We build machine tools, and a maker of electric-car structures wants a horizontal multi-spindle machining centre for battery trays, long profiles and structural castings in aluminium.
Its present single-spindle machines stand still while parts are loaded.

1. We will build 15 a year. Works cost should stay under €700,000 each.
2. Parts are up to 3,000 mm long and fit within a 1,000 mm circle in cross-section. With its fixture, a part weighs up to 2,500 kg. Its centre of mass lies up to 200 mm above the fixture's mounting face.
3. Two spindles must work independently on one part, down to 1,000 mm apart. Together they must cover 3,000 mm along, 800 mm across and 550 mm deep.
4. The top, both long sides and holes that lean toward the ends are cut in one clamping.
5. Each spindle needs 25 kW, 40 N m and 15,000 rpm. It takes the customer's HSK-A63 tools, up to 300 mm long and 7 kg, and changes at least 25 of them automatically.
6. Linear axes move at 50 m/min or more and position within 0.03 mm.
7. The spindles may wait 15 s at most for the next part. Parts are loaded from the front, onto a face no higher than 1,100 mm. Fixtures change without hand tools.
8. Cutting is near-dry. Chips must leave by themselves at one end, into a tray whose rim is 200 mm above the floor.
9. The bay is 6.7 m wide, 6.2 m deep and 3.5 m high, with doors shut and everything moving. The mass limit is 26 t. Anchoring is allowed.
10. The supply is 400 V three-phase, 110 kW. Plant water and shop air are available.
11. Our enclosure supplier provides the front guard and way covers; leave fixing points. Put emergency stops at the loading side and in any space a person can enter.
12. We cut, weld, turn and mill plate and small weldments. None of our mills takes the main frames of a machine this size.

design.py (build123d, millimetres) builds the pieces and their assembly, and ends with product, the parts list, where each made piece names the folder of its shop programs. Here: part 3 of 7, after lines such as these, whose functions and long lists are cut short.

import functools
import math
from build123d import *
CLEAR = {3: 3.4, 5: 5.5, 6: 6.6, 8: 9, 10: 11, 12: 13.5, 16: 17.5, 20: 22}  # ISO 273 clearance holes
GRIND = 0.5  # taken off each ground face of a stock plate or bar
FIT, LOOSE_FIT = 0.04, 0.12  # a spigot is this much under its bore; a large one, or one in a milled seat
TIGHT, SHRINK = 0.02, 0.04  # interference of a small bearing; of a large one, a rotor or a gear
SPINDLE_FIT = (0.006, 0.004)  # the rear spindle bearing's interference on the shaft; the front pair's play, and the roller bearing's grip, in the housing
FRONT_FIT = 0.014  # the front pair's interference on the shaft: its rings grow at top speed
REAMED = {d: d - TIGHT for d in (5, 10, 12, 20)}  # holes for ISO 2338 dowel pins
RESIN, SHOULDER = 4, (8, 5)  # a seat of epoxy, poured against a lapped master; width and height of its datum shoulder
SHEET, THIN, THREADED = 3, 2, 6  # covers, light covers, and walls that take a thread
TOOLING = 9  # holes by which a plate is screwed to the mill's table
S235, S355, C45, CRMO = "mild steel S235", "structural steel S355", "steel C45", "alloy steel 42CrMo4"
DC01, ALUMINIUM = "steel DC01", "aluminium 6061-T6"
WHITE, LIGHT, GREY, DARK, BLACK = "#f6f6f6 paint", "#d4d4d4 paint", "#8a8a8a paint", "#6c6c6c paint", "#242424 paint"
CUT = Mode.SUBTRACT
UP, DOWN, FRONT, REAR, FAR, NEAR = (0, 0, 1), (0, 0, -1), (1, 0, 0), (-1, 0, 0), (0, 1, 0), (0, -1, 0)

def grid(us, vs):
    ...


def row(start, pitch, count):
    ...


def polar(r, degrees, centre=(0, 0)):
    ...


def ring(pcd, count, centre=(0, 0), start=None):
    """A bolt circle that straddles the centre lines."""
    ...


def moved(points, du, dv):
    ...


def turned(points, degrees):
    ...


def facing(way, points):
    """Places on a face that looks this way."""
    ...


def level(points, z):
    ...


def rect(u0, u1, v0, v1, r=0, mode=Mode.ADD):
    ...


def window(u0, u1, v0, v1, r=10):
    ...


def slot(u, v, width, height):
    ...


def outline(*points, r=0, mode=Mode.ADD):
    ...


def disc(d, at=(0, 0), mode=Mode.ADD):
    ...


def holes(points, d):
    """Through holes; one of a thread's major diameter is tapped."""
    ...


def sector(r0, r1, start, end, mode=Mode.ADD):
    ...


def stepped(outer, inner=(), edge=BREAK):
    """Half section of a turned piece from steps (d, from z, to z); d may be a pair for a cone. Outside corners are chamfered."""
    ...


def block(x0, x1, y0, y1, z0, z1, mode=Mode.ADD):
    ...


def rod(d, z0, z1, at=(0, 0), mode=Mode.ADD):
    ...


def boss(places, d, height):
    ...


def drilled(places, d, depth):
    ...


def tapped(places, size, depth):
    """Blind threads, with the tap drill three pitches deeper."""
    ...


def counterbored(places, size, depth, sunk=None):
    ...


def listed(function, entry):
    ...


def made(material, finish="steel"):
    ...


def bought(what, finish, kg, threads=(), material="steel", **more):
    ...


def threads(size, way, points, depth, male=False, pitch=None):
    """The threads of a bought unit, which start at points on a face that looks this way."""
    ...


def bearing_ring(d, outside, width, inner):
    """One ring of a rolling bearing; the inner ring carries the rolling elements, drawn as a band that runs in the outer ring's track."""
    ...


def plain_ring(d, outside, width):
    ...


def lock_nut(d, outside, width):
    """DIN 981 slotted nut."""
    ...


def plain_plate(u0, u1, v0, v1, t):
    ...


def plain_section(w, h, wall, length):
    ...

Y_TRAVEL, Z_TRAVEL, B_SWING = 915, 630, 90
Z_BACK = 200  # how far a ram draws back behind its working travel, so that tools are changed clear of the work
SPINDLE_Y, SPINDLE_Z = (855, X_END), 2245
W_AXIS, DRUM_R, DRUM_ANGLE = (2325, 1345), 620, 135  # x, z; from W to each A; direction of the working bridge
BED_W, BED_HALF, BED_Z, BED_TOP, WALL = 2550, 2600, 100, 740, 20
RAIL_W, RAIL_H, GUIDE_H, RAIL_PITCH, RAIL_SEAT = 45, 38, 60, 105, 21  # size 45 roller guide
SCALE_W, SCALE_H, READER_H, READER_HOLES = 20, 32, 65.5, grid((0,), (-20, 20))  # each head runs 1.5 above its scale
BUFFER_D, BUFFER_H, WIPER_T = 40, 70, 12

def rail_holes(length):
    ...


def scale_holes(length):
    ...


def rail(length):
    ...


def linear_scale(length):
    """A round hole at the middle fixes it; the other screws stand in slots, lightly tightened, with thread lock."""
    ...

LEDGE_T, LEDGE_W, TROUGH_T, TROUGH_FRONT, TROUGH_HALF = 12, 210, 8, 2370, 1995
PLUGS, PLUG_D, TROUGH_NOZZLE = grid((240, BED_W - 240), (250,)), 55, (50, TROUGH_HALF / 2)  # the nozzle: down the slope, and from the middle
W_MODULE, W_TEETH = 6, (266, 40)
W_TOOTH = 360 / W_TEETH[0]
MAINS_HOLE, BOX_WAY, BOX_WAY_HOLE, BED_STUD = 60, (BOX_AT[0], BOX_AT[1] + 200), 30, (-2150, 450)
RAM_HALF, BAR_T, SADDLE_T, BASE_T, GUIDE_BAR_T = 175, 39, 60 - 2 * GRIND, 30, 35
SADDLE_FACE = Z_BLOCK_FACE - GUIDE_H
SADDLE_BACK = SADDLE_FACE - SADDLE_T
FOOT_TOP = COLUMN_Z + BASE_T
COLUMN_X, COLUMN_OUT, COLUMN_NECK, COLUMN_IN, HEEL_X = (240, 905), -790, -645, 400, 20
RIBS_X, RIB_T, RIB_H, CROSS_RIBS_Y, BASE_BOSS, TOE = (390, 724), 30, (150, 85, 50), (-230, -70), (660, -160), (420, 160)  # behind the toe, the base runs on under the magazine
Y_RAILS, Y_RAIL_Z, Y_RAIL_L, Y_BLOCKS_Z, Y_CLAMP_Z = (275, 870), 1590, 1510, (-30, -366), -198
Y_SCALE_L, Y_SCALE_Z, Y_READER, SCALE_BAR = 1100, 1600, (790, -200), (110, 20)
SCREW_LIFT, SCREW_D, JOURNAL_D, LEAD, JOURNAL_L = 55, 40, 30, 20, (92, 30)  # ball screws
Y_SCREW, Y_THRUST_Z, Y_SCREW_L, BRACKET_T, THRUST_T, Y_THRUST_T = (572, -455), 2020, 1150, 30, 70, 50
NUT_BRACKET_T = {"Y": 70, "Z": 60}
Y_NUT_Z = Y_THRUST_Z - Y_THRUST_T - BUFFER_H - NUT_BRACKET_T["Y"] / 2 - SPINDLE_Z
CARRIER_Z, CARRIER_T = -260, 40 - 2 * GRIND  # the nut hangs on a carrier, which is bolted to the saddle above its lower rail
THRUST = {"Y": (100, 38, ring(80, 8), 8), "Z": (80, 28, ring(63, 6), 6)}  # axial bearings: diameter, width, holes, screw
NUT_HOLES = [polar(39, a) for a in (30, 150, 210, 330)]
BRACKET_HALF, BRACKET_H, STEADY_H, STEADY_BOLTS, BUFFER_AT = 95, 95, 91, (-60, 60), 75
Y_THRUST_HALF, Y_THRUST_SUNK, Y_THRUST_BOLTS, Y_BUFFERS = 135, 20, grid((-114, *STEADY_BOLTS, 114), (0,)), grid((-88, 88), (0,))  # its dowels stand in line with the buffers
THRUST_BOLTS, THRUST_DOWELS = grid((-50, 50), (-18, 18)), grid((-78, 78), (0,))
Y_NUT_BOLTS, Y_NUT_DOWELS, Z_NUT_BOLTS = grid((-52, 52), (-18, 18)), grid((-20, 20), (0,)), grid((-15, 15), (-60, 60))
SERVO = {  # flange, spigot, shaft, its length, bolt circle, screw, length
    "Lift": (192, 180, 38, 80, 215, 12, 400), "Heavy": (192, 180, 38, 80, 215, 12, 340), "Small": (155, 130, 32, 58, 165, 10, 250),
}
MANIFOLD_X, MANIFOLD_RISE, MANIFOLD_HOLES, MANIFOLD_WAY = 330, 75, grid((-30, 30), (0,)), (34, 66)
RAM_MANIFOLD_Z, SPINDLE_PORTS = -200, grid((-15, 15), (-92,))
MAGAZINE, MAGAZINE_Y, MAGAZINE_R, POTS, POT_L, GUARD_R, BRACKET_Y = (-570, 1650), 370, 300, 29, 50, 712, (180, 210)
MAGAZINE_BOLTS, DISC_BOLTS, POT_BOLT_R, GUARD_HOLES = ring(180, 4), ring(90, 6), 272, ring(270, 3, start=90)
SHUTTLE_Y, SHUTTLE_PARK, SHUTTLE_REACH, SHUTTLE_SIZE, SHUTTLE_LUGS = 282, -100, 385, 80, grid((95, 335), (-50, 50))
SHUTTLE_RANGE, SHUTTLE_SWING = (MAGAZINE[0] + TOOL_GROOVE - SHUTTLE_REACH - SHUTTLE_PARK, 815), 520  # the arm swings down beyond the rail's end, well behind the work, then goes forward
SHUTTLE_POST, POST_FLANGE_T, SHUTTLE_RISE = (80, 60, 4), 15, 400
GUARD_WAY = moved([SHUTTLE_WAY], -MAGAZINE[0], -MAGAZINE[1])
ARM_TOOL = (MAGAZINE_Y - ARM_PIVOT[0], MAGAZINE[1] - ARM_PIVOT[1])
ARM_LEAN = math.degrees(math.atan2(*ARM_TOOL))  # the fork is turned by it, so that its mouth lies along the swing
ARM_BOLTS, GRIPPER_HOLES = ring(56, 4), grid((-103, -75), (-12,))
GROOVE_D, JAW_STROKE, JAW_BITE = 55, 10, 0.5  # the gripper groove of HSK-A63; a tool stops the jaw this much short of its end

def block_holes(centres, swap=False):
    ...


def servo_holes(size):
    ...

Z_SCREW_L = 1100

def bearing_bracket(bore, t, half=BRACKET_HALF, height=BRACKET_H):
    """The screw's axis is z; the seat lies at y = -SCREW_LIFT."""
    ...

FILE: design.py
@made(C45, "blackened steel")
def make_y_thrust_bracket():
    height = SCREW_LIFT + THRUST["Y"][0] / 2
    with BuildPart() as part:
        bearing_bracket(50, Y_THRUST_T, Y_THRUST_HALF, height)
        tapped(facing(UP, level(THRUST["Y"][2], Y_THRUST_T)), 8, 16)
        tapped(facing(DOWN, level(Y_BUFFERS, 0)), 10, 20)
        counterbored(facing(FAR, [(u, height - SCREW_LIFT, Y_THRUST_T / 2) for u, _ in Y_THRUST_BOLTS]), 16, height, Y_THRUST_SUNK)
        drilled(facing(NEAR, [(u, -SCREW_LIFT, Y_THRUST_T / 2) for u, _ in Y_BUFFERS]), REAMED[12], 40)
    return part.part


@made(C45, "blackened steel")
def make_steady_bracket():
    with BuildPart() as part:
        bearing_bracket(62 - TIGHT, BRACKET_T, height=STEADY_H)
        drilled(facing(UP, level(grid((-BUFFER_AT, BUFFER_AT), (0,)), BRACKET_T)), 10, BRACKET_T)
        counterbored(facing(FAR, [(u, STEADY_H - SCREW_LIFT, BRACKET_T / 2) for u in STEADY_BOLTS]), 12, STEADY_H)
    return part.part


def nut_bracket(half, far, t, bolts, screw, dowels=()):
    """The screw's axis is z; the seat lies at y = far."""
    seat = lambda points: facing(FAR, [(u, far, t / 2 + w) for u, w in points])
    with BuildPart() as part:
        with BuildSketch():
            rect(-half, half, -42, far)
            disc(63, mode=CUT)
        extrude(amount=t)
        tapped(facing(UP, level(NUT_HOLES, t)) + facing(DOWN, level(NUT_HOLES, 0)), 8, 24)
        tapped(seat(bolts), screw, 2 * screw + 2)
        if dowels:
            drilled(seat(dowels), REAMED[12], 25)
    return part.part


@made(C45, "blackened steel")
def make_y_nut_bracket():
    return nut_bracket(110, SADDLE_BACK - CARRIER_T - Y_SCREW[1], NUT_BRACKET_T["Y"], Y_NUT_BOLTS, 16, Y_NUT_DOWELS)


@made(C45, "blackened steel")
def make_nut_carrier():
    with BuildPart() as part:
        with BuildSketch():
            rect(-70, 70, Y_NUT_Z - 35, CARRIER_Z + 35)
            holes(moved(Y_NUT_BOLTS, 0, CARRIER_Z), 16)
            holes(moved(Y_NUT_DOWELS, 0, CARRIER_Z) + moved(Y_NUT_DOWELS, 0, Y_NUT_Z), REAMED[12])
        extrude(amount=CARRIER_T)
        counterbored(facing(DOWN, level(moved(Y_NUT_BOLTS, 0, Y_NUT_Z), 0)), 16, CARRIER_T)
    return part.part


@made(C45, "blackened steel")
def make_z_nut_bracket():
    return nut_bracket(BRACKET_HALF, -RAM_HALF - SADDLE_FACE - SCREW_LIFT, NUT_BRACKET_T["Z"], [p[::-1] for p in Z_NUT_BOLTS], 12)


@made(S235, WHITE)
def make_magazine_bracket():
    x, z = MAGAZINE
    with BuildPart() as part:
        with BuildSketch():
            outline((HEEL_X + 5, FOOT_TOP), (420, FOOT_TOP), (420, FOOT_TOP + 80), polar(165, 50, MAGAZINE), polar(165, 215, MAGAZINE))
            disc(340, MAGAZINE)
            disc(141, MAGAZINE, CUT)
            outline((-290, 1330), (130, 950), (170, 1000), (-230, 1400), r=25, mode=CUT)
            holes(moved(MAGAZINE_BOLTS, x, z), 10)
            holes(moved(GUARD_HOLES, x, z), 8)
        extrude(amount=BRACKET_Y[1] - BRACKET_Y[0])
    return part.part


@made(DC01, WHITE)
def make_magazine_guard():
    with BuildPart() as part:
        with BuildSketch():
            sector(160, GUARD_R, 55, 285)
            disc(330)
            disc(150, mode=CUT)
            holes(GUARD_HOLES, CLEAR[8])
            holes(GUARD_WAY, BOX_WAY_HOLE)
            for start in (100, 180):
                sector(390, 410, start, start + 70, CUT)
        extrude(amount=THIN)
    return part.part


@made(DC01, WHITE)
def make_magazine_rim():
    with BuildPart() as part:
        with BuildSketch():
            sector(GUARD_R - 6, GUARD_R - 4, 110, 240)
        extrude(amount=190)
    return part.part


MAGAZINE_DRIVE = "planetary geared servo 600 V 5 A, 450 Nm, 50:1, flange output, with brake and absolute encoder"
DISC_FACE = MAGAZINE_Y - 10 - BRACKET_Y[0]


@bought(MAGAZINE_DRIVE, BLACK, 19)
def make_magazine_drive():
    with BuildPart() as part:
        with BuildSketch(Plane.XZ):
            stepped([(115, -290, -70), (150, -70, -12), (205, -12, 0), (140, 0, 120)], edge=0)
        revolve(axis=Axis.Z)
        rod(80.1, 60, 120, mode=CUT)
        drilled(facing(UP, level(MAGAZINE_BOLTS, 0)), CLEAR[10], 12)
    return part.part


@bought(MAGAZINE_DRIVE, "steel", 5, threads(8, UP, level(DISC_BOLTS, DISC_FACE), 18))
def make_magazine_drive_output():
    with BuildPart() as part:
        with BuildSketch(Plane.XZ):
            stepped([(80, 60.05, 121), (115, 121, DISC_FACE), (60 - FIT, DISC_FACE, DISC_FACE + 8)])
        revolve(axis=Axis.Z)
        drilled(facing(UP, level(DISC_BOLTS, DISC_FACE)), 8, 18)
    return part.part


@made(ALUMINIUM, "aluminium")
def make_magazine_disc():
    with BuildPart() as part:
        with BuildSketch():
            RegularPolygon(MAGAZINE_R, POTS, major_radius=False, rotation=180 / POTS)
            disc(60, mode=CUT)
            holes(DISC_BOLTS, CLEAR[8])
            holes(ring(2 * POT_BOLT_R, POTS, start=0), 8)
            holes(ring(330, 6), 105)
        extrude(amount=20)
    return part.part


HSK_TAPER, HSK_DEPTH, HSK_FLANGE = (48.63, 45.43), 32, 63  # HSK-A63, ISO 12164: 1:10, and 48 across at 6.3 from the face
HSK_KEY_W, HSK_SLOTS, HSK_BORE = 12.5, (10, 6), 34  # the two drive slots are unequal, so that a tool goes in one way only


@bought("tool pot for HSK-A63 with spring clip", "black plastic", 0.2, material="PA6-GF30")
def make_tool_pot():
    with BuildPart() as part:
        with BuildSketch(Plane.XZ):
            stepped([(62, 0, POT_L)], [(0, 0, POT_L - HSK_DEPTH - 1), ((HSK_TAPER[1] - 0.1, HSK_TAPER[0]), POT_L - HSK_DEPTH - 1, POT_L)], 0)
        revolve(axis=Axis.Z)
        block(-15, 15, 10, 22, -42, 1)
        drilled(facing(FAR, [(0, 22, POT_BOLT_R - MAGAZINE_R)]), CLEAR[8], 12)
    return part.part


@bought("HSK-A63 hydraulic chuck with end mill, 200 long", "steel", 1.5)
def make_tool():
    with BuildPart() as part:
        with BuildSketch(Plane.XZ):
            stepped([(HSK_TAPER[::-1], -HSK_DEPTH, 0), (HSK_FLANGE, 0, 14), (55, 14, 22), (HSK_FLANGE, 22, 26), (40, 26, 130), (20, 130, 200)], [(HSK_BORE, -HSK_DEPTH, 0), (0, 0, 200)], 0)
        revolve(axis=Axis.Z)
        for way, depth in zip((1, -1), HSK_SLOTS):
            block(0, way * HSK_FLANGE, -HSK_KEY_W / 2 - FIT / 2, HSK_KEY_W / 2 + FIT / 2, -HSK_DEPTH, depth - HSK_DEPTH, CUT)
    return part.part


SHUTTLE = "toothed belt axis 80 x 80 with 600 V 3 A braked servo, 500 N, stroke 1302"
CARRIAGE_L, ACTUATOR_L, ACTUATOR_HOLES = 160, 100, grid((-62, 62), (-28, 28))


@bought(SHUTTLE, "aluminium", 19, material="aluminium")
def make_shuttle_rail():
    start, end = SHUTTLE_PARK + SHUTTLE_RANGE[0] - CARRIAGE_L / 2, SHUTTLE_PARK + SHUTTLE_RANGE[1] + CARRIAGE_L / 2
    with BuildPart() as part:
        block(start - 90, end + 15, -40, 40, 0, SHUTTLE_SIZE - 8)
        block(start, end, -25, 25, 0, SHUTTLE_SIZE + 5)
        block(start, end, -30, 30, SHUTTLE_SIZE - 2, SHUTTLE_SIZE + 5)
        block(start - 90, start, -40, 40, 0, SHUTTLE_SIZE + 15)
        block(end, end + 15, -40, 40, 0, SHUTTLE_SIZE + 15)
        boss(facing(REAR, [(start - 90, 0, 45)]), 80, 170)
        for x, _ in SHUTTLE_LUGS[::2]:
            block(x - 20, x + 20, -60, 60, 0, 10)
        drilled(facing(UP, level(SHUTTLE_LUGS, 10)), CLEAR[8], 10)
    return part.part


@bought(SHUTTLE, "aluminium", 1.2, threads(6, UP, level(ACTUATOR_HOLES, SHUTTLE_SIZE + 25), 14), "aluminium")
def make_shuttle_carriage():
    top = SHUTTLE_SIZE + 25
    with BuildPart() as part:
        block(-CARRIAGE_L / 2, CARRIAGE_L / 2, -40, 40, SHUTTLE_SIZE - 7, top)
        block(-CARRIAGE_L / 2, CARRIAGE_L / 2, -25.05, 25.05, SHUTTLE_SIZE - 7, SHUTTLE_SIZE, CUT)
        block(-CARRIAGE_L / 2, CARRIAGE_L / 2, -30.05, 30.05, SHUTTLE_SIZE - 2.05, SHUTTLE_SIZE + 5.05, CUT)
        drilled(facing(UP, level(ACTUATOR_HOLES, top)), 6, 14)
    return part.part


@made(S235, WHITE)
def make_shuttle_post():
    return plain_section(*SHUTTLE_POST, SHUTTLE_RISE - POST_FLANGE_T)


@made(S235, WHITE)
def make_shuttle_head():
    with BuildPart() as part:
        with BuildSketch():
            rect(-38, 38, -62, 62, 5)
            holes([(0, y) for _, y in SHUTTLE_LUGS[:2]], 8)
        extrude(amount=POST_FLANGE_T)
    return part.part


SWING_UNIT = "rotary servo actuator 600 V 1.5 A, 60 Nm, with 24 V brake and encoder"


@bought(SWING_UNIT, "dark grey paint", 2.6, material="aluminium")
def make_swing_actuator():
    with BuildPart() as part:
        block(-ACTUATOR_L / 2, ACTUATOR_L / 2, -38, 38, -40, 38)
        block(-72, 72, -38, 38, -40, -32)
        drilled(facing(FRONT, [(ACTUATOR_L / 2, 0, 0)]), 40.1, 40)
        drilled(facing(UP, level(ACTUATOR_HOLES, -32)), CLEAR[6], 8)
    return part.part


@bought(SWING_UNIT, "steel", 0.8, threads(6, UP, level(ARM_BOLTS, 85), 12))
def make_swing_output():
    with BuildPart() as part:
        with BuildSketch(Plane.XZ):
            stepped([(40, 10.05, 73), (70, 73, 85)])
        revolve(axis=Axis.Z)
        drilled(facing(UP, level(ARM_BOLTS, 85)), 6, 12)
    return part.part


ARM_T, FINGER_T, GRIPPER_H, JAW_PLAY = 20, 6, 26, 0.3
ARM_FACE = SHUTTLE_REACH + GRIPPER_H / 2


@made(S355, WHITE)
def make_arm_shaft():
    with BuildPart() as part:
        with BuildSketch(Plane.XZ):
            stepped([(70, 85, 97), (40, 97, ARM_FACE), (30, ARM_FACE, ARM_FACE + ARM_T + 8)])
        revolve(axis=Axis.Z)
        drilled(facing(UP, level(ARM_BOLTS, 97)), CLEAR[6], 12)
    return part.part


@made(S355, WHITE)
def make_changer_arm():
    with BuildPart() as part:
        with BuildSketch():
            outline((-35, -35), (35, -35), (25, ARM_TOOL[1] + 65), (-25, ARM_TOOL[1] + 65), r=12)
            disc(30.4, mode=CUT)
            holes(moved(turned(GRIPPER_HOLES, -ARM_LEAN), *ARM_TOOL), CLEAR[8])
        extrude(amount=ARM_T)
    return part.part


GRIPPER = "tool gripper for HSK-A63 with hardened fingers and a single-acting pneumatic cylinder: its spring closes it with 600 N, air at 6 bar opens it 10, 24 V sensors"


def jaw_slide(length, play, mode):
    """The jaw's slide, from its closed end along the stroke; the fingers lie about z = 0."""
    block(-104 - play, -76 + play, 1, 1 + length, -7 - play, 7 + play, mode)


@bought(GRIPPER, "steel", 1.2, threads(8, UP, level(GRIPPER_HOLES, GRIPPER_H / 2), GRIPPER_H))
def make_tool_gripper():  # the seat in its fixed finger runs out straight, so that it swings off the tool
    with BuildPart() as part:
        with BuildSketch():
            outline((-56, -36), (14, -36), (14, -GROOVE_D / 2 - 2), (0, -GROOVE_D / 2), (0, 15), (-50, 15), (-56, 7))
            disc(GROOVE_D, mode=CUT)
        extrude(amount=FINGER_T / 2, both=True)
        block(-120, -56, -36, 52, -GRIPPER_H / 2, GRIPPER_H / 2)
        jaw_slide(37 + JAW_STROKE, 0.05, CUT)
        block(-76, -56, 0.5, 39 + JAW_STROKE, -FINGER_T / 2 - JAW_PLAY, FINGER_T / 2 + JAW_PLAY, CUT)
        drilled(facing(UP, level(GRIPPER_HOLES, GRIPPER_H / 2)), 8, GRIPPER_H)
    return part.part


@bought(GRIPPER, "steel", 0.25)
def make_gripper_jaw():  # its finger hooks past the tool's middle: the two fingers close round 225 degrees of the groove
    with BuildPart() as part:
        with BuildSketch():
            outline((-76, 1), (-72, 1), (-60, 19), (25, 19), (25, 28), (12, 38), (-76, 38))
            disc(GROOVE_D, (0, -JAW_BITE), CUT)
        extrude(amount=FINGER_T / 2, both=True)
        jaw_slide(37, 0, Mode.ADD)
    return part.part


# ---------------------------------------------------------------- Saddle and ram (z counts from the spindle)
SADDLE_X, SADDLE_TOP = (-460, 940), 130
SADDLE_LOW = FOOT_TOP + BUFFER_H - (SPINDLE_Z - Y_TRAVEL)
Z_RAILS, Z_RAIL_X, Z_RAIL_L, Z_BLOCKS_X, PAD_X = (70, -352), 240, 1400, (-160, 210), (-250, 300)
SADDLE_NOTCH, Z_DATUM = -380, grid(row(Z_RAIL_X - 500, 500, 3), (Z_RAILS[0] + RAIL_W / 2 + 5,))  # the upper Z rail and the front Y blocks lie against dowels
Y_DATUM = grid((Y_RAILS[1] - 65,), [z + dz for z in Y_BLOCKS_Z for dz in (-20, 20)])
Z_SCREW, Z_THRUST_X = (SADDLE_FACE + SCREW_LIFT, -110), -440
Z_NUT_X = Z_THRUST_X + THRUST_T + BUFFER_H + Z_BACK
Z_MOTOR_X, Z_MOTOR_T, Z_MOTOR_BOLTS = Z_THRUST_X - 158, 20, grid((SADDLE_FACE - SADDLE_T / 2,), (Z_SCREW[1] - 60, Z_SCREW[1], Z_SCREW[1] + 60))
Z_MOTOR_TOOLING, JAW_TOOLING = moved(grid((-25, 25), (-76, 76)), *Z_SCREW), grid((590, 940), (-110, 110))
Z_SCALE, Z_SCALE_L, Z_READER_X = (225, -2), 1000, 10
PIVOT_X, RAM_REAR, RAM_THROAT, RAM_NOSE, RAM_LOW, RAM_FLOOR, RAM_CEILING, RAM_TOP, RAM_T = 860, -250, 530, 570, -414, -394, 120, 140, 12
LOWER_JAW_X, LOWER_JAW_TOP, JAW_T, JAW_REAR, JAW_BOLTS, JAW_DOWELS = 780, -340, 40 - 2 * GRIND, 360, grid((405, 490), (-120, 120)), grid((447,), (-75, 75))
B_SEAT, JAW_SEAT = RAM_FLOOR - 1, RAM_TOP - 1  # both are milled on the welded, stress-relieved ram
JAW_SLOT, JAW_COVER_HOLES, HEAD_LANES = (400, 785, -32, 32), grid((420, 760), (-44, 44)), row(-22.5, 15, 4)  # the head's lines run in the upper jaw
ROOF_TOOLING, LOWER_JAW_TOOLING = grid((-210, 290), (-130, 130)), grid((555, 640), (-120, 120))
HOUSING_HALF, HOUSING_R, HOUSING_Z, HOUSING_PLUGS = 180, 322, (LOWER_JAW_TOP + 5, 131), grid((-70, 45), (55,))
HOUSING_BAR, HOUSING_SCREWS = (20, 12), row(-305, 135, 4)


@made(S355, WHITE)
def make_saddle():
    (x0, x1), tail, z = SADDLE_X, Z_MOTOR_X + Z_MOTOR_T, Z_SCREW[1]
    notches = [corner for x in RIBS_X for corner in ((x - 10, SADDLE_LOW), (x - 10, SADDLE_NOTCH), (x + RIB_T + 10, SADDLE_NOTCH), (x + RIB_T + 10, SADDLE_LOW))]
    on_bracket = lambda points: [(Z_THRUST_X + THRUST_T / 2 + w, z + u) for u, w in points]
    with BuildPart() as part:
        with BuildSketch():
            outline((x1, SADDLE_LOW), (x1, SADDLE_TOP), (x0, SADDLE_TOP), (x0, z + 90), (tail, z + 90), (tail, z - 90), (x0, z - 90), (x0, SADDLE_NOTCH), (165, SADDLE_NOTCH), (200, SADDLE_LOW), *notches, r=6)
            window(-330, 170, -270, -45, 40)
            window(385, 480, -270, -45, 40)
            window(685, 765, -270, -80, 30)
            holes(block_holes(grid(Y_RAILS, (*Y_BLOCKS_Z, Y_CLAMP_Z))), 10)
            holes([(Z_RAIL_X + u, rail_z) for _, u in rail_holes(Z_RAIL_L) for rail_z in Z_RAILS] + on_bracket(THRUST_BOLTS), 12)
            holes(grid((Z_THRUST_X + Z_SCREW_L + BRACKET_T / 2,), [z + u for u in STEADY_BOLTS]), 12)
            holes(moved(Y_NUT_BOLTS, Y_SCREW[0], CARRIER_Z), CLEAR[16])
            holes(moved(READER_HOLES, *Y_READER), CLEAR[6])
            holes(Z_DATUM + Y_DATUM, REAMED[10])
            holes(on_bracket(THRUST_DOWELS) + moved(Y_NUT_DOWELS, Y_SCREW[0], CARRIER_Z), REAMED[12])
        extrude(amount=SADDLE_T)
        for way, face in ((DOWN, 0), (UP, SADDLE_T)):  # the scale goes on either face, so that one plate serves both columns
            tapped(facing(way, [(Z_SCALE[0] + u, Z_SCALE[1], face) for _, u in scale_holes(Z_SCALE_L)]), 6, 23)
        tapped(facing(REAR, [(tail, v, SADDLE_FACE - y) for y, v in Z_MOTOR_BOLTS]), 10, 24)
    return part.part


@made(S355, WHITE)
def make_z_motor_plate():
    y, z = Z_SCREW
    with BuildPart() as part:
        with BuildSketch():
            rect(SADDLE_BACK, y + 82, z - 90, z + 90, 6)
            holes([Z_SCREW], SERVO["Small"][1])
            holes(moved(servo_holes("Small"), y, z), 10)
            holes(Z_MOTOR_TOOLING, TOOLING)
        extrude(amount=Z_MOTOR_T)
        counterbored(facing(DOWN, level(Z_MOTOR_BOLTS, 0)), 10, Z_MOTOR_T)
    return part.part


@bought("roller guide rail size 45 x 1400", "steel", 14)
def make_z_rail():
    return rail(Z_RAIL_L)


@bought("sealed absolute linear scale 1000", "aluminium", 1.6, material="aluminium")
def make_z_scale():
    return linear_scale(Z_SCALE_L)


def ram_side_outline():
    outline((RAM_REAR, RAM_FLOOR), (LOWER_JAW_X, RAM_FLOOR), (LOWER_JAW_X, LOWER_JAW_TOP), (RAM_NOSE, LOWER_JAW_TOP), (RAM_NOSE, RAM_CEILING), (RAM_REAR, RAM_CEILING))


@made(S355, WHITE)
def make_ram_guide_side():
    with BuildPart() as part:
        with BuildSketch():
            ram_side_outline()
            holes(moved(Z_NUT_BOLTS, Z_NUT_X + NUT_BRACKET_T["Z"] / 2, Z_SCREW[1]), CLEAR[12])
            holes([(Z_READER_X + u, Z_SCALE[1]) for _, u in READER_HOLES], CLEAR[6])
            holes([(Z_READER_X, Z_SCALE[1])], 13.5)
        extrude(amount=RAM_T)
    return part.part


@made(S355, WHITE)
def make_ram_free_side():
    with BuildPart() as part:
        with BuildSketch():
            ram_side_outline()
            window(-140, 100, -220, 40, 40)  # a hand hole
        extrude(amount=RAM_T)
    return part.part


@made(S355, WHITE)
def make_ram_wall():
    with BuildPart() as part:
        with BuildSketch():
            rect(RAM_T - RAM_HALF, RAM_HALF - RAM_T, RAM_FLOOR, RAM_CEILING)
            window(-100, 100, -135, 70, 25)
            with Locations((0, RAM_MANIFOLD_Z)):
                RectangleRounded(*MANIFOLD_WAY, 8, mode=CUT)
            holes(moved(MANIFOLD_HOLES, 0, RAM_MANIFOLD_Z), 8)
            slot(0, -310, 64, 124)
        extrude(amount=RAM_T)
    return part.part


@made(S355, WHITE)
def make_throat_wall():  # the B motor's lines pass under it into the lower jaw
    with BuildPart() as part:
        with BuildSketch():
            rect(RAM_T - RAM_HALF, RAM_HALF - RAM_T, RAM_FLOOR, RAM_CEILING)
            rect(-60, 60, RAM_FLOOR, LOWER_JAW_TOP - RAM_T + 2, mode=CUT)
        extrude(amount=RAM_T)
    return part.part


B_D, B_BORE, B_PLATE_Z, B_PLATE_T, B_BOLTS = 2 * RAM_HALF, 310, -220, 25, ring(330, 8)
B_STATOR_BOLTS, B_OUTER_BOLTS, B_INNER_BOLTS, B_SHAFT_BOLTS, B_CLAMP_BOLTS = ring(280, 6), ring(226, 6), ring(174, 6), ring(130, 12), ring(250, 8)
B_AIR_Z, B_WATER = -384, (169, 191)  # the water's ports, in degrees, lie beside the lead's
B_RECESS, JAW_SHOULDER = B_D + 6, JAW_REAR - 2
B_LEAD_Z, TABLE_TOOLING, B_DOWELS = -363, grid((-120, 120), (-75, 75)), ring(330, 2)
B_SHAFT, TABLE_Z, TABLE_T, B_ENCODER_HOLES = (90, 150), -160, 20, ring(70, 3, start=0)
TABLE_PILOT, B_SCALE, B_SCALE_Z, JAW_BEARING_Z = 100, (96, 110), (-387, -367), JAW_SEAT + JAW_T - 22


@made(S355, WHITE)
def make_ram_floor():
    with BuildPart() as part:
        with BuildSketch():
            rect(RAM_REAR, RAM_THROAT - RAM_T, -RAM_HALF, RAM_HALF)
            window(-170, 250, -95, 95, 60)
        extrude(amount=RAM_FLOOR - RAM_LOW)
    return part.part


@made(S355, WHITE)
def make_lower_jaw():
    with BuildPart() as part:
        with BuildSketch():
            rect(RAM_THROAT - RAM_T, PIVOT_X, -RAM_HALF, RAM_HALF)
            disc(B_D, (PIVOT_X, 0))
            holes(moved(B_BOLTS + B_CLAMP_BOLTS, PIVOT_X, 0), CLEAR[8])
            holes(moved(B_ENCODER_HOLES, PIVOT_X, 0), CLEAR[6])
            holes(moved(B_DOWELS, PIVOT_X, 0), REAMED[10])
            holes([(PIVOT_X, 0)], 22)
            holes(LOWER_JAW_TOOLING, TOOLING)
        extrude(amount=RAM_FLOOR - RAM_LOW)
        drilled(facing(UP, [(PIVOT_X, 0, RAM_FLOOR - RAM_LOW)]), B_RECESS, RAM_FLOOR - B_SEAT)
    return part.part


@made(S355, WHITE)
def make_ram_roof():
    with BuildPart() as part:
        with BuildSketch():
            rect(RAM_REAR, RAM_NOSE, -RAM_HALF, RAM_HALF)
            disc(2 * HOUSING_R + 12, (PIVOT_X, 0), CUT)
            holes(JAW_BOLTS, 16)
            holes(JAW_DOWELS, REAMED[12])
            holes(ROOF_TOOLING, TOOLING)
            window(-170, 280, -95, 95, 60)
            window(JAW_SLOT[0], JAW_SLOT[0] + 90, *JAW_SLOT[2:])
        extrude(amount=RAM_TOP - RAM_CEILING)
        block(JAW_SHOULDER, RAM_NOSE, -RAM_HALF, RAM_HALF, JAW_SEAT - RAM_CEILING, RAM_TOP - RAM_CEILING, CUT)
    return part.part


@made(S355, WHITE)
def make_lower_jaw_deck():
    with BuildPart() as part:
        with BuildSketch():
            rect(RAM_THROAT, LOWER_JAW_X - 20, RAM_T - RAM_HALF, RAM_HALF - RAM_T)
            disc(B_D + 6, (PIVOT_X, 0), CUT)
        extrude(amount=RAM_T)
    return part.part


@made(S355, WHITE)
def make_ram_pad():  # seat and datum shoulder are milled on the welded, stress-relieved ram
    with BuildPart() as part:
        block(*PAD_X, -60, 70, 0, BAR_T)
        block(*PAD_X, 60, 70, 0, BAR_T + 6)
        drilled(facing(UP, level(block_holes(grid(Z_BLOCKS_X, (0,)), True), BAR_T)), 10, BAR_T)
    return part.part


@made(S355, WHITE)
def make_upper_jaw():
    with BuildPart() as part:
        with BuildSketch():
            rect(JAW_REAR, PIVOT_X, -RAM_HALF + 5, RAM_HALF - 5)
            disc(B_D - 10, (PIVOT_X, 0))
            disc(110 - TIGHT, (PIVOT_X, 0), CUT)
            holes(JAW_BOLTS, CLEAR[16])
            holes(JAW_DOWELS, REAMED[12])
            window(*JAW_SLOT)
            holes(JAW_COVER_HOLES, 6)
            holes(JAW_TOOLING, TOOLING)
        extrude(amount=JAW_T)
    return part.part


@made(DC01, WHITE)
def make_jaw_cover():
    with BuildPart() as part:
        with BuildSketch():
            rect(JAW_SLOT[0] - 12, JAW_SLOT[1] + 12, -55, 55, 6)
            holes(JAW_COVER_HOLES, CLEAR[6])
        extrude(amount=THIN)
    return part.part


# ---------------------------------------------------------------- B axis (about the pivot
@made(C45, WHITE)
def make_b_housing():
    with BuildPart() as part:
        with BuildSketch(Plane.XZ):
            stepped([(B_D, B_SEAT, B_PLATE_Z)], [(B_BORE, B_SEAT, B_PLATE_Z)])
        revolve(axis=Axis.Z)
        tapped(facing(UP, level(B_BOLTS, B_PLATE_Z)), 8, 28)
        tapped(facing(DOWN, level(B_BOLTS, B_SEAT)), 8, 18)
        drilled(facing(DOWN, level(B_DOWELS, B_SEAT)), REAMED[10], 25)
        for angle, z, d in ((180, B_LEAD_Z, 21), (180, B_AIR_Z, 9), *((angle, B_LEAD_Z, 13) for angle in B_WATER)):
            drilled(facing((*polar(1, angle), 0), [(*polar(B_D / 2, angle), z)]), d, 25)
    return part.part


@made(C45, "blackened steel")
def make_b_bearing_plate():
    top = B_PLATE_Z + B_PLATE_T
    with BuildPart() as part:
        with BuildSketch(Plane.XZ):
            stepped([(B_BORE - LOOSE_FIT, B_PLATE_Z - 5, B_PLATE_Z), (B_D, B_PLATE_Z, top), (256, top, top + 5)], [(210, B_PLATE_Z - 5, top), (240, top, top + 5)])  # the rim centres the bearing
        revolve(axis=Axis.Z)
        drilled(facing(UP, level(B_BOLTS + B_STATOR_BOLTS, top)), CLEAR[8], B_PLATE_T + 5)
        drilled(facing(UP, level(B_OUTER_BOLTS, top)), 6, B_PLATE_T + 5)
    return part.part


TORQUE_MOTOR = "frameless torque motor 310, 600 V 21 A, 500 Nm, 880 Nm peak, with a closed water jacket and two elbow unions"
B_STATOR_TOP, B_STATOR_LOW, B_UNION_R = B_PLATE_Z - 5, -342, 146


@bought(TORQUE_MOTOR, "copper", 21, threads(8, UP, level(B_STATOR_BOLTS, B_STATOR_TOP), 22))
def make_b_stator():
    with BuildPart() as part:
        with BuildSketch(Plane.XZ):
            stepped([(B_BORE - 0.06, B_STATOR_LOW, B_STATOR_TOP)], [(246, B_STATOR_LOW, B_STATOR_TOP)])
        revolve(axis=Axis.Z)
        drilled(facing(UP, level(B_STATOR_BOLTS, B_STATOR_TOP)), 8, 22)
        boss(facing(DOWN, [(*polar(B_UNION_R, angle), B_STATOR_LOW) for angle in B_WATER]), 15, B_STATOR_LOW - B_LEAD_Z + 8)
    return part.part


@bought(TORQUE_MOTOR, "steel", 9)
def make_b_rotor():
    with BuildPart() as part:
        with BuildSketch(Plane.XZ):
            outline((75, -330), (88, -330), (88, -295), (108, -295), (108, -330), (122, -330), (122, -240), (108, -240), (108, -275), (88, -275), (88, -240), (75, -240))
        revolve(axis=Axis.Z)
    return part.part


TABLE_BEARING = "axial-radial roller bearing 150 x 240 x 40"


@bought(TABLE_BEARING, "steel", 2.6)
def make_b_outer_ring():
    low = B_PLATE_Z + B_PLATE_T
    with BuildPart() as part:
        with BuildSketch(Plane.XZ):
            stepped([(240, low, low + 25)], [(196.1, low, low + 25)], 0)
        revolve(axis=Axis.Z)
        drilled(facing(UP, level(B_OUTER_BOLTS, low + 25)), CLEAR[6], 25)
    return part.part


@bought(TABLE_BEARING, "steel", 3.6, threads(8, UP, level(B_INNER_BOLTS, TABLE_Z), 20))
def make_b_inner_ring():
    low = B_PLATE_Z + B_PLATE_T
    with BuildPart() as part:
        with BuildSketch(Plane.XZ):
            stepped([(208, TABLE_Z - 40, low - 0.05), (196, low - 0.05, low + 25.05), (208, low + 25.05, TABLE_Z)], [(B_SHAFT[1], TABLE_Z - 40, TABLE_Z)], 0)
        revolve(axis=Axis.Z)
        drilled(facing(UP, level(B_INNER_BOLTS, TABLE_Z)), 8, 20)
    return part.part


@made(C45)
def make_b_shaft():
    with BuildPart() as part:
        with BuildSketch(Plane.XZ):
            stepped([(B_SHAFT[1] - 1, B_SEAT + 3, -335), (B_SHAFT[1] + SHRINK, -335, TABLE_Z), (TABLE_PILOT - FIT, TABLE_Z, TABLE_Z + 10)],
                    [(B_SCALE[1] - TIGHT, B_SEAT + 3, B_SCALE_Z[1]), (B_SHAFT[0], B_SCALE_Z[1], TABLE_Z + 10)])
        revolve(axis=Axis.Z)
        tapped(facing(UP, level(B_SHAFT_BOLTS, TABLE_Z)), 8, 20)
    return part.part


HEAD_L, HEAD_HALF, HEAD_TOP, HEAD_FOOT, HEAD_BOLTS = 150 - 2 * GRIND, 122, 115, (152, 25), grid((-45, 45), (-138, 138))
HEAD_LOW, HEAD_DOWELS, HEAD_TOOLING, JOURNAL_PILOT, LEAD_HOLE = TABLE_Z + TABLE_T, grid((0,), (-138, 138)), grid((-75, 75), (-115,)), (60, 6), 32
SLEEVE_D, SLEEVE_BORE, FLANGE_D, SLEEVE_BOLTS, END_BOLTS, NOSE_BOLTS, JOURNAL_BOLTS = 200, 160 - SHRINK, 240, ring(222, 4), ring(180, 6), ring(180, 10), ring(120, 4)
CHEEK_HOLES, SLEEVE_SEAT = grid((-50, 30), (-80, 80)), HEAD_L / 2 + 25


@made(C45, "blackened steel")
def make_b_table():
    with BuildPart() as part:
        with BuildSketch(Plane.XZ):
            stepped([(330, TABLE_Z, HEAD_LOW)], [(TABLE_PILOT, TABLE_Z, HEAD_LOW)])
        revolve(axis=Axis.Z)
        counterbored(facing(UP, level(B_INNER_BOLTS + B_SHAFT_BOLTS, HEAD_LOW)), 8, TABLE_T)
        drilled(facing(UP, level(HEAD_BOLTS, HEAD_LOW)), 10, TABLE_T)
        drilled(facing(UP, level(HEAD_DOWELS, HEAD_LOW)), REAMED[10], TABLE_T)
        drilled(facing(UP, level(TABLE_TOOLING, HEAD_LOW)), TOOLING, TABLE_T)
    return part.part


@bought("ring clamp 149 x 280, spring-applied, pneumatic release, 1000 Nm", "steel", 6, threads(8, DOWN, level(B_CLAMP_BOLTS, 0), 18))
def make_b_clamp():
    with BuildPart() as part:
        add(plain_ring(B_SHAFT[1] - 0.8, 280, 22))
        drilled(facing(DOWN, level(B_CLAMP_BOLTS, 0)), 8, 18)
    return part.part


@bought("absolute angle encoder 5 V, 95 x 27, reading a scale ring from inside", "dark grey paint", 0.5, threads(6, DOWN, level(B_ENCODER_HOLES, 0), 23), "aluminium")
def make_b_encoder():
    with BuildPart() as part:
        rod(B_SCALE[0] - 1, 0, 27)
        drilled(facing(DOWN, level(B_ENCODER_HOLES, 0)), 6, 23)
    return part.part


@bought("absolute scale ring 96 x 110 x 20, graduated inside", "steel", 0.35)
def make_b_scale_ring():
    return plain_ring(*B_SCALE, B_SCALE_Z[1] - B_SCALE_Z[0])


@made(C45)
def make_b_journal():
    low = HEAD_TOP + 1 - JOURNAL_PILOT[1]
    with BuildPart() as part:
        with BuildSketch(Plane.XZ):
            stepped([(JOURNAL_PILOT[0] - FIT, low, HEAD_TOP), (140, HEAD_TOP, HEAD_TOP + 12), (72, HEAD_TOP + 12, JAW_BEARING_Z), (60 + TIGHT, JAW_BEARING_Z, JAW_BEARING_Z + 24)], [(40, low, JAW_BEARING_Z + 24)])
        revolve(axis=Axis.Z)
        drilled(facing(UP, level(JOURNAL_BOLTS, HEAD_TOP + 12)), CLEAR[8], 12)
    return part.part


@bought("ball bearing 6212-2RS, 60 x 110 x 22", "steel", 0.4)
def make_jaw_outer_ring():
    return bearing_ring(60, 110, 22, False)


@bought("ball bearing 6212-2RS, 60 x 110 x 22", "steel", 0.4)
def make_jaw_inner_ring():
    return bearing_ring(60, 110, 22, True)


# ---------------------------------------------------------------- Head and spindle (along the spindle, from the pivot
SLEEVE_Z, NOSE_FLANGE, NOSE_TIP, GAUGE_LINE, SHAFT_TAIL = (-200, 255), 270, 380, 385, -235
FRONT_BEARINGS, REAR_BEARING, RETAINER_BOLTS, RELEASE_BOLTS, NOSE_SEAL = (280, 320), -178, ring(134, 4), ring(136, 4), (100, 14)
STACK_D, STACK_Z, DRAWBAR_D, DRAWBAR_TAIL, DRAWBAR_SHOULDER, DRAWBAR_STROKE = 32, (-203, 65), 16, -245, 315, 12
DRIVER_D, DRIVER_Z, DRIVER_PIN_Z = 42, (340, GAUGE_LINE - HSK_DEPTH - 0.5), 346

COVER_X, COVER_T, COVER_HALF, COVER_Z, HOOD_X, HOOD_HALF, HOOD_Z = 186, 6, 232, (-460, 176), 252, 195, (-420, -350, 137)
FRAME_SCREWS = grid((10 - COVER_HALF, COVER_HALF - 10), row(-390, 100, 6)) + grid((-150, 0, 150), (COVER_Z[0] + 10, COVER_Z[1] - 9))
NOZZLES = grid((-100, 100), (95,))


def head_outline(stock=0):
    foot, toe = HEAD_FOOT[0], HEAD_LOW + HEAD_FOOT[1]
    half = [(foot, HEAD_LOW - stock), (foot, toe), (HEAD_HALF, toe), (HEAD_HALF, HEAD_TOP + stock)]
    return [*half, *((-u, v) for u, v in half[::-1])]


@made(S355, WHITE)
def make_head_block():  # foot, top and bore are machined square to each other
    toe, on = HEAD_LOW + HEAD_FOOT[1], lambda z, points: facing(FAR, [(y, z, HEAD_L / 2 + x) for x, y in points])
    with BuildPart() as part:
        with BuildSketch():
            outline(*head_outline())
            disc(SLEEVE_D, mode=CUT)
            holes(HEAD_TOOLING, TOOLING)
        extrude(amount=HEAD_L)
        tapped(facing(UP, level(SLEEVE_BOLTS, HEAD_L)), 10, 24)
        drilled(on(toe, HEAD_BOLTS), CLEAR[10], HEAD_FOOT[1])
        drilled(on(toe, HEAD_DOWELS), REAMED[10], HEAD_FOOT[1])
        tapped(on(HEAD_TOP, JOURNAL_BOLTS), 8, 16)
        drilled(on(HEAD_TOP, [(0, 0)]), *JOURNAL_PILOT)
        drilled(on(HEAD_TOP, [(0, 0)]), LEAD_HOLE, 20)
        for way in (-1, 1):
            tapped(facing((way, 0, 0), [(way * HEAD_HALF, z, HEAD_L / 2 + x) for x, z in CHEEK_HOLES]), 8, 22)
    return part.part


@made(C45)
def make_spindle_sleeve():
    z0, z1 = SLEEVE_Z
    with BuildPart() as part:
        with BuildSketch(Plane.XZ):
            stepped([(SLEEVE_D - 1, z0, -HEAD_L / 2), (SLEEVE_D - FIT, -HEAD_L / 2, HEAD_L / 2), (FLANGE_D, HEAD_L / 2, SLEEVE_SEAT), (SLEEVE_D, SLEEVE_SEAT, z1)], [(SLEEVE_BORE, z0, z1)])
        revolve(axis=Axis.Z)
        drilled(facing(UP, level(SLEEVE_BOLTS, SLEEVE_SEAT)), CLEAR[10], 25)
        tapped(facing(UP, level(NOSE_BOLTS, z1)) + facing(DOWN, level(END_BOLTS, z0)), 8, 18)
        drilled(facing(FAR, [(0, SLEEVE_D / 2, 0)]), LEAD_HOLE, 25)
        drilled(facing(NEAR, [(u, -SLEEVE_D / 2, z) for u, z in SPINDLE_PORTS]), 11, 25)  # water in and out
    return part.part


@made(C45, "#b5a672 paint")
def make_spindle_nose():
    seat, shoulder, seal = SLEEVE_Z[1], FRONT_BEARINGS[1] + 20, NOSE_TIP - NOSE_SEAL[1]
    with BuildPart() as part:
        with BuildSketch(Plane.XZ):
            stepped([(SLEEVE_BORE - FIT, seat - 20, seat), (FLANGE_D, seat, NOSE_FLANGE), ((160, 124), NOSE_FLANGE, NOSE_TIP)],
                    [(110 + SPINDLE_FIT[1], seat - 20, shoulder), (98, shoulder, shoulder + 3), (80.6, shoulder + 3, seal), (NOSE_SEAL[0] - TIGHT, seal, NOSE_TIP)])
        revolve(axis=Axis.Z)
        drilled(facing(UP, level(NOSE_BOLTS, NOSE_FLANGE)), CLEAR[8], NOSE_FLANGE - seat)
        tapped(facing(DOWN, level(RETAINER_BOLTS, seat - 20)), 6, 14)
    return part.part


@bought("non-contact labyrinth seal 80 x 100 x 14 for spindle noses", "blackened steel", 0.25)
def make_nose_seal():
    return plain_ring(80.3, *NOSE_SEAL)


@made(C45)
def make_inner_spacer():  # the two spacers are ground together, which keeps the pair's own light preload
    return spacer(80, 70.1, FRONT_BEARINGS[1] - FRONT_BEARINGS[0] - 20)


@made(C45)
def make_outer_spacer():
    return spacer(109.8, 99, FRONT_BEARINGS[1] - FRONT_BEARINGS[0] - 20)


@made(C45)
def make_bearing_retainer():
    seat = SLEEVE_Z[1] - 20
    with BuildPart() as part:
        with BuildSketch(Plane.XZ):
            stepped([(150, seat - 10, seat), (109.8, seat, FRONT_BEARINGS[0])], [(99, seat - 10, FRONT_BEARINGS[0])])
        revolve(axis=Axis.Z)
        drilled(facing(UP, level(RETAINER_BOLTS, seat)), CLEAR[6], 10)
    return part.part


@made(C45)
def make_rear_shield():
    seat = SLEEVE_Z[0]
    with BuildPart() as part:
        with BuildSketch(Plane.XZ):
            stepped([(SLEEVE_D - 2, seat - 15, seat), (SLEEVE_BORE - FIT, seat, seat + 45)], [(90 - SPINDLE_FIT[1], seat - 15, REAR_BEARING + 18), (82, REAR_BEARING + 18, seat + 45)])
        revolve(axis=Axis.Z)
        drilled(facing(UP, level(END_BOLTS, seat)), CLEAR[8], 15)
        tapped(facing(DOWN, level(RELEASE_BOLTS, seat - 15)), 6, 14)
    return part.part


SPINDLE_THREAD = (65, 2, FRONT_BEARINGS[0] - 26, FRONT_BEARINGS[0] - 6)  # diameter, pitch, from, to
SPINDLE_SEATS = (45 + TIGHT, 55 + SPINDLE_FIT[0], 60 + SHRINK, 70 + FRONT_FIT)  # encoder ring, rear bearing, rotor, front bearings
ENCODER_Z = -212
SOCKET = (HSK_TAPER[0] - (GAUGE_LINE - DRIVER_Z[1]) / 10, HSK_TAPER[0])


@made(CRMO)
def make_spindle_shaft():
    shoulders = (SHAFT_TAIL, ENCODER_Z + 12, REAR_BEARING + 18, SPINDLE_THREAD[2], FRONT_BEARINGS[0], FRONT_BEARINGS[1] + 20, NOSE_TIP, GAUGE_LINE)
    steps = (SHAFT_TAIL, STACK_Z[0] + DRAWBAR_STROKE, STACK_Z[1], DRAWBAR_SHOULDER, *DRIVER_Z, GAUGE_LINE)
    outside = list(zip((*SPINDLE_SEATS[:3], SPINDLE_THREAD[0], SPINDLE_SEATS[3], 80, HSK_FLANGE), shoulders, shoulders[1:]))
    with BuildPart() as part:
        with BuildSketch(Plane.XZ):  # the mouth takes HSK-A63
            stepped(outside, list(zip((STACK_D + 2, STACK_D, 25, HSK_BORE, DRIVER_D, SOCKET), steps, steps[1:])))
            rect(12.5, STACK_D / 2, STACK_Z[1], STACK_Z[1] + 2)  # a square seat for the springs
        revolve(axis=Axis.Z)
        for way in (-1, 1):
            drilled(facing((0, way, 0), [(0, 40 * way, DRIVER_PIN_Z)]), REAMED[5], 22)
    return part.part


@made(CRMO)
def make_driver_ring():  # carries the two drive keys of HSK-A63
    low, top = DRIVER_Z
    with BuildPart() as part:
        with BuildSketch(Plane.XZ):
            stepped([(DRIVER_D + TIGHT, low, top + HSK_SLOTS[0] - 0.5)], [(HSK_BORE, low, top + HSK_SLOTS[0] - 0.5)])
        revolve(axis=Axis.Z)
        block(-DRIVER_D, 0, -DRIVER_D, DRIVER_D, top + HSK_SLOTS[1] - 0.5, GAUGE_LINE, CUT)
        for way in (-1, 1):
            block(-DRIVER_D, DRIVER_D, way * HSK_KEY_W / 2, way * DRIVER_D, top, GAUGE_LINE, CUT)
        drilled(facing(FAR, [(0, DRIVER_D, DRIVER_PIN_Z)]), REAMED[5], 2 * DRIVER_D)
    return part.part


SPINDLE_MOTOR = "built-in spindle motor 160, 600 V 75 A, 30 kW, 50 Nm, 80 Nm peak, 18000 rpm, with cooling jacket"


@bought(SPINDLE_MOTOR, "copper", 22)
def make_spindle_stator():
    return plain_ring(101, SLEEVE_BORE + SHRINK, 260)


@bought(SPINDLE_MOTOR, "steel", 7)
def make_spindle_rotor():
    return plain_ring(60, 100, 200)


@bought("hybrid angular contact bearing 7014, 70 x 110 x 20, sealed, greased for life, light preload", "steel", 0.25)
def make_front_outer_ring():
    return bearing_ring(70, 110, 20, False)


@bought("hybrid angular contact bearing 7014, 70 x 110 x 20, sealed, greased for life, light preload", "steel", 0.27)
def make_front_inner_ring():
    return bearing_ring(70, 110, 20, True)


@bought("hybrid cylindrical roller bearing N1011, 55 x 90 x 18, greased for life, 0.025 radial play", "steel", 0.2)
def make_rear_outer_ring():
    return bearing_ring(55, 90, 18, False)


@bought("hybrid cylindrical roller bearing N1011, 55 x 90 x 18, greased for life, 0.025 radial play", "steel", 0.2)
def make_rear_inner_ring():
    return bearing_ring(55, 90, 18, True)


@bought("precision lock nut M65 x 2 with locking screws", "blackened steel", 0.5, threads(SPINDLE_THREAD[0], UP, [(0, 0, 16)], 16, pitch=2))
def make_spindle_nut():
    with BuildPart() as part:
        add(lock_nut(SPINDLE_THREAD[0], 88, 22))
        rod(SPINDLE_THREAD[0] + 2, 16, 22, mode=CUT)
    return part.part


@bought("HSK-A63 clamping set, 18 kN from a pull of 5.6 kN: drawbar, collet and MQL lance", "blackened steel", 1.4, threads(DRAWBAR_D, DOWN, [(0, 0, DRAWBAR_TAIL)], 48, True, 1.5))
def make_drawbar():  # with no tool it rests on its shoulder; a tool holds it 3 further forward
    guide = STACK_Z[1] + 2
    with BuildPart() as part:
        with BuildSketch(Plane.XZ):
            stepped([(DRAWBAR_D, DRAWBAR_TAIL, guide), (24, guide, DRAWBAR_SHOULDER), (HSK_BORE - 0.1, DRAWBAR_SHOULDER, DRIVER_Z[0]), (HSK_BORE - 1, DRIVER_Z[0], 372)], [(6, DRAWBAR_TAIL, 372)])
        revolve(axis=Axis.Z)
    return part.part


@bought("disc spring stack DIN 2093 A 31.5 x 16.3 x 1.75, 70 nested pairs, free length 294, 5.6 kN at 268", "blackened steel", 1.1, material="spring steel")
def make_drawbar_spring():
    return plain_ring(DRAWBAR_D + 0.3, STACK_D - 0.5, STACK_Z[1] - STACK_Z[0])


@bought("round drawbar nut M16 x 1.5 with locking screws", "blackened steel", 0.1, threads(DRAWBAR_D, UP, [(0, 0, 20)], 20, pitch=1.5))
def make_drawbar_nut():
    return lock_nut(DRAWBAR_D, STACK_D + 1.9, 20)


@bought("encoder gear ring 45 x 82, 256 teeth, with a collar", "steel", 0.5)
def make_encoder_ring():  # its collar holds the rear bearing's inner ring against the shaft's shoulder
    collar = REAR_BEARING - ENCODER_Z
    with BuildPart() as part:
        with BuildSketch(Plane.XZ):
            stepped([(82, 0, 12), (64, 12, collar)], [(45, 0, 12), (55.2, 12, collar)], 0)
        revolve(axis=Axis.Z)
    return part.part


RELEASE, RELEASE_Z = "hydraulic tool release cylinder 50 x 13, 80 bar, with rotary union, speed and clamp sensors 24 V", SLEEVE_Z[0] - 15
PISTON_TIP = DRAWBAR_TAIL - 1 - RELEASE_Z  # drawn back, it is clear of the turning drawbar


@bought(RELEASE, "aluminium", 2.6, material="aluminium")
def make_release_unit():  # its spigot holds the rear bearing's outer ring
    rear, front, spigot = PISTON_TIP - 31, PISTON_TIP - 10 + DRAWBAR_STROKE, REAR_BEARING - RELEASE_Z
    with BuildPart() as part:
        with BuildSketch(Plane.XZ):
            stepped([(50, -76, -68), (120, -68, -8), (150, -8, 0), (90 - LOOSE_FIT, 0, spigot)], [(8, -76, rear), (50.1, rear, front), (24.1, front, -22), (84, -22, spigot)], 0)
        revolve(axis=Axis.Z)
        drilled(facing(UP, level(RELEASE_BOLTS, 0)), CLEAR[6], 8)
    return part.part


@bought(RELEASE, "steel", 0.35)
def make_release_piston():
    with BuildPart() as part:
        with BuildSketch(Plane.XZ):
            stepped([(50, PISTON_TIP - 31, PISTON_TIP - 11), (24, PISTON_TIP - 11, PISTON_TIP)], [(6, PISTON_TIP - 31, PISTON_TIP)], 0)
        revolve(axis=Axis.Z)
    return part.part


def head_plate(hole):
    with BuildPart() as part:
        with BuildSketch():
            rect(-COVER_HALF, COVER_HALF, *COVER_Z, 4)
            disc(FLANGE_D + 4, mode=CUT)
            window(-150, 150, -370, -170, 20)
            holes(FRAME_SCREWS, hole)
        extrude(amount=COVER_T)
    return part.part


@made(S235, WHITE)
def make_head_flange():
    return head_plate(6)


@made(S235, GREY)
def make_head_frame():
    return head_plate(CLEAR[6])


@bought("ball nozzle for air and oil mist, M8", "brass", 0.03, threads(8, UP, [(0, 0, 0)], 12, True), "brass")
def make_nozzle():
    with BuildPart() as part:
        with BuildSketch(Plane.XZ):
            stepped([(8, -12, 0), (22, 0, 10), ((18, 8), 10, 24)], [(3, -12, 24)], 0)
        revolve(axis=Axis.Z)
    return part.part


@functools.partial(listed, entry={"bought": "ISO4032 M8"})
def make_nozzle_nut():
    with BuildPart() as part:
        with BuildSketch():
            RegularPolygon(6.5, 6, major_radius=False)
            disc(8, mode=CUT)
        extrude(amount=6.8)
    return part.part


@made(S235, WHITE)
def make_head_cheek():
    with BuildPart() as part:
        with BuildSketch():
            rect(-80, COVER_X - COVER_T, -100, 110)
            holes(CHEEK_HOLES, CLEAR[8])
            holes([(110, 0)], 70)
        extrude(amount=COVER_T)
    return part.part


HOUSING_ARC = math.degrees(math.asin((HOUSING_HALF - THIN) / HOUSING_R))
HOUSING_X = (-math.ceil(polar(HOUSING_R, HOUSING_ARC)[0]), COVER_X - COVER_T)
HOUSING_HOLES = grid((HOUSING_X[1] - HOUSING_BAR[0] / 2,), HOUSING_SCREWS)


def housing_side(plugs):
    with BuildPart() as part:
        with BuildSketch():
            rect(*HOUSING_X, *HOUSING_Z)
            holes(HOUSING_HOLES, CLEAR[6])
            for at in plugs:
                disc(PLUG_D, at, CUT)
        extrude(amount=THIN)
    return part.part


@made(DC01, WHITE)
def make_housing_free_side():  # the housing swivels with the head; its sides carry on those of the ram
    return housing_side([])


@made(DC01, WHITE)
def make_housing_guide_side():
    return housing_side(HOUSING_PLUGS)


@made(DC01, WHITE)
def make_housing_back():  # it turns in the ram's throat like a knuckle
    with BuildPart() as part:
        with BuildSketch():
            sector(HOUSING_R - THIN, HOUSING_R, 180 - HOUSING_ARC, 180 + HOUSING_ARC)
        extrude(amount=HOUSING_Z[1] - HOUSING_Z[0])
    return part.part


@made(DC01, WHITE)
def make_housing_lid():
    with BuildPart() as part:
        with BuildSketch():
            rect(-HOUSING_R - THIN, HOUSING_X[1], -HOUSING_HALF, HOUSING_HALF)
            disc(2 * (HOUSING_R + THIN), mode=Mode.INTERSECT)
            disc(260, mode=CUT)
        extrude(amount=SHEET)
    return part.part


@made(S235, WHITE)
def make_housing_bar():
    w, t = HOUSING_BAR
    with BuildPart() as part:
        block(-w / 2, w / 2, HOUSING_Z[0], HOUSING_Z[1] - 5, 0, t)
        drilled(facing(UP, level(grid((0,), HOUSING_SCREWS), t)), 6, t)
    return part.part


@made(DC01, GREY)
def make_head_hood():
    with BuildPart() as part:
        with BuildSketch():
            rect(-HOOD_HALF, HOOD_HALF, *HOOD_Z[1:])
            disc(FLANGE_D + 4, mode=CUT)
            holes(NOZZLES + grid((-30, 30), (-195,)) + grid((-125, 125), (-80, 55)), CLEAR[8])
        extrude(amount=SHEET)
    return part.part


@made(DC01, GREY)
def make_hood_side():
    back, front, (low, knee, top) = COVER_X + COVER_T, HOOD_X - SHEET, HOOD_Z
    with BuildPart() as part:
        with BuildSketch():
            outline((back, low + 8), (HOOD_X - 8, knee), (front, knee), (front, top), (back, top))
        extrude(amount=SHEET)
    return part.part


@made(DC01, GREY)
def make_hood_top():
    return plain_plate(COVER_X + COVER_T, HOOD_X, -HOOD_HALF, HOOD_HALF, SHEET)


CHIN = (HOOD_X - 8 - COVER_X - COVER_T, HOOD_Z[1] - HOOD_Z[0] - 8)


@made(DC01, GREY)
def make_hood_chin():
    return plain_plate(4, round(math.hypot(*CHIN)) - 2, -HOOD_HALF, HOOD_HALF, SHEET)


@made("rubber NBR", "#c4161c rubber")
def make_head_wiper():
    with BuildPart() as part:
        with BuildSketch():
            rect(-HOOD_HALF - 19, HOOD_HALF + 19, HOOD_Z[0] - 16, HOOD_Z[2] + 22, 6)
            window(-HOOD_HALF - 6, HOOD_HALF + 6, HOOD_Z[0] - 3, HOOD_Z[2] + 9, 3)
        extrude(amount=10)
    return part.part


# ---------------------------------------------------------------- Bearing cartridge of A and W (z runs outward from the plate that holds it
WHEEL_Y, DISC_T, RIM_T = 1860, 20, 60
CARTRIDGE_D, CARTRIDGE_L, CARTRIDGE_FLANGE, CARTRIDGE_BOLTS = 240, 105, (340, 25), ring(300, 8)
PIN_D, PIN_BORE, TAPER_D, TAPER_W, TAPER_AT, PIN_END = 130, 70, 200, 45, (-10, 60), 130
PIN_THREAD = (125, 2, CARTRIDGE_L, PIN_END)  # diameter, pitch, from, to
PIN_SEAT, TAPER_SEAT = PIN_D + SHRINK, TAPER_D - SHRINK
PIN_STEPS = [(PIN_SEAT, TAPER_AT[0], CARTRIDGE_L - 6), (PIN_THREAD[0], CARTRIDGE_L - 6, PIN_END)]
CHEEK_Y, CHEEK_T, HUB_D, HUB_T, HUB_SPIGOT, HUB_BOLTS = 1785, 80, 260, 40, 120, ring(200, 8)
HUB_FACE, FLOATING_W = CHEEK_Y + RESIN - WHEEL_Y, 52
A_MODULE, A_TEETH, A_GEARBOX_RATIO, A_GEAR_W, A_SEAT, A_TAIL = 5, (64, 17), 25, 60, 120, (110, 310)
A_MESH = A_MODULE * sum(A_TEETH) / 2
# Two pinions drive each A gear. Their motors are braced against each other, so that one bears on each flank and the mesh has no play; under a heavy load both pull.
A_PINIONS, A_BRACE = [way * 7 * 360 / A_TEETH[0] for way in (-1, 1)], 0.24  # their places round the gear; degrees that each is turned into its flank
A_LOCKING, A_CLAMP, A_SCALE_D, A_DOWELS = (165, 44), (212, 50), 124, grid((-40,), (-180, 180))
A_PLATE_Z, A_PLATE_T, A_SPACERS = 205, 20, grid((20,), (-195, 195)) + grid((320,), (-70, 70))
A_CLAMP_BOLTS, A_CLAMP_SUNK, A_ENCODER_BOLTS, A_GEARBOX_BOLTS, A_SHAFT_D = ring(186, 16), 20, ring(136, 3, start=0), ring(200, 4), 45
A_TOOLING = grid((105,), (-215, 215)) + [(325, 0)]
A_INPUT = (130, 115)  # the motor's flange and axis, from the gearbox's axis and from its flange
W_GEARBOX_RATIO, W_SHAFT_D, W_PINION_W, RIM_BACKLASH = 70, 75, 56, 0.06 * W_MODULE
W_MESH, W_PINION_ANGLE = W_MODULE * sum(W_TEETH) / 2, DRUM_ANGLE + 55.5 * W_TOOTH
GEAR_PLATE_T, W_GEARBOX_BOLTS, W_GEARBOX_L = 30, ring(200, 8), 270
GEAR_PLATE_Y = TROUGH_HALF - GEAR_PLATE_T
LOCK_R, LOCK_BOLTS, LOCK_STROKE, LOCK_SPARE = 950, grid((-30, 30), (-38, 38)), 22, 3  # when the wedge is seated, the piston has stroke to spare
DISC_R, GUARD_RADII, GUARD_SPACERS = 794, (798, 830), [(-400, -770), (-95, -1000), (115, -880)]
TRUNNION_D, TRUNNION_FLANGE, TRUNNION_BOLTS = 160, (340, 40), ring(280, 8)
TUBE_AT, TUBE_D, TUBE_WALL, TUBE_FLANGE = (0, 355), 220, 16, 320  # just outside the 1,200 swing of both bridges
WALL_BOLTS = grid((-32, 32), (-190, 190)) + ring(275, 6, TUBE_AT, 0)
DIVIDER_W, DIVIDER_T, HUB_COVER_T, DISC_HOLES = 400, 12, 4, ring(1500, 8)
HUB_SCREWS, HATCHES, HATCH_HOLES = ring(560, 6, start=0) + grid((-22, 22), (-370,)), [(-110, 675), (110, -675)], grid((-62, 62), (-62, 62))
DIVIDER_Y = (WALL - WHEEL_Y, WHEEL_Y - WALL - HUB_COVER_T)
KEYS = {A_SHAFT_D: (14, 3.8), W_SHAFT_D: (20, 4.9)}  # DIN 6885: width, depth in the hub


def about_both_a(points):
    """Points round one A axis, whose +x looks at W, for both A axes in the drum's coordinates (+x toward the working bridge)."""
    return moved(turned(points, 180), DRUM_R, 0) + moved(points, -DRUM_R, 0)


def keyed_bore(d, tight):
    disc(d - tight, mode=CUT)
    rect(0, d / 2 + KEYS[d][1], -KEYS[d][0] / 2, KEYS[d][0] / 2, mode=CUT)
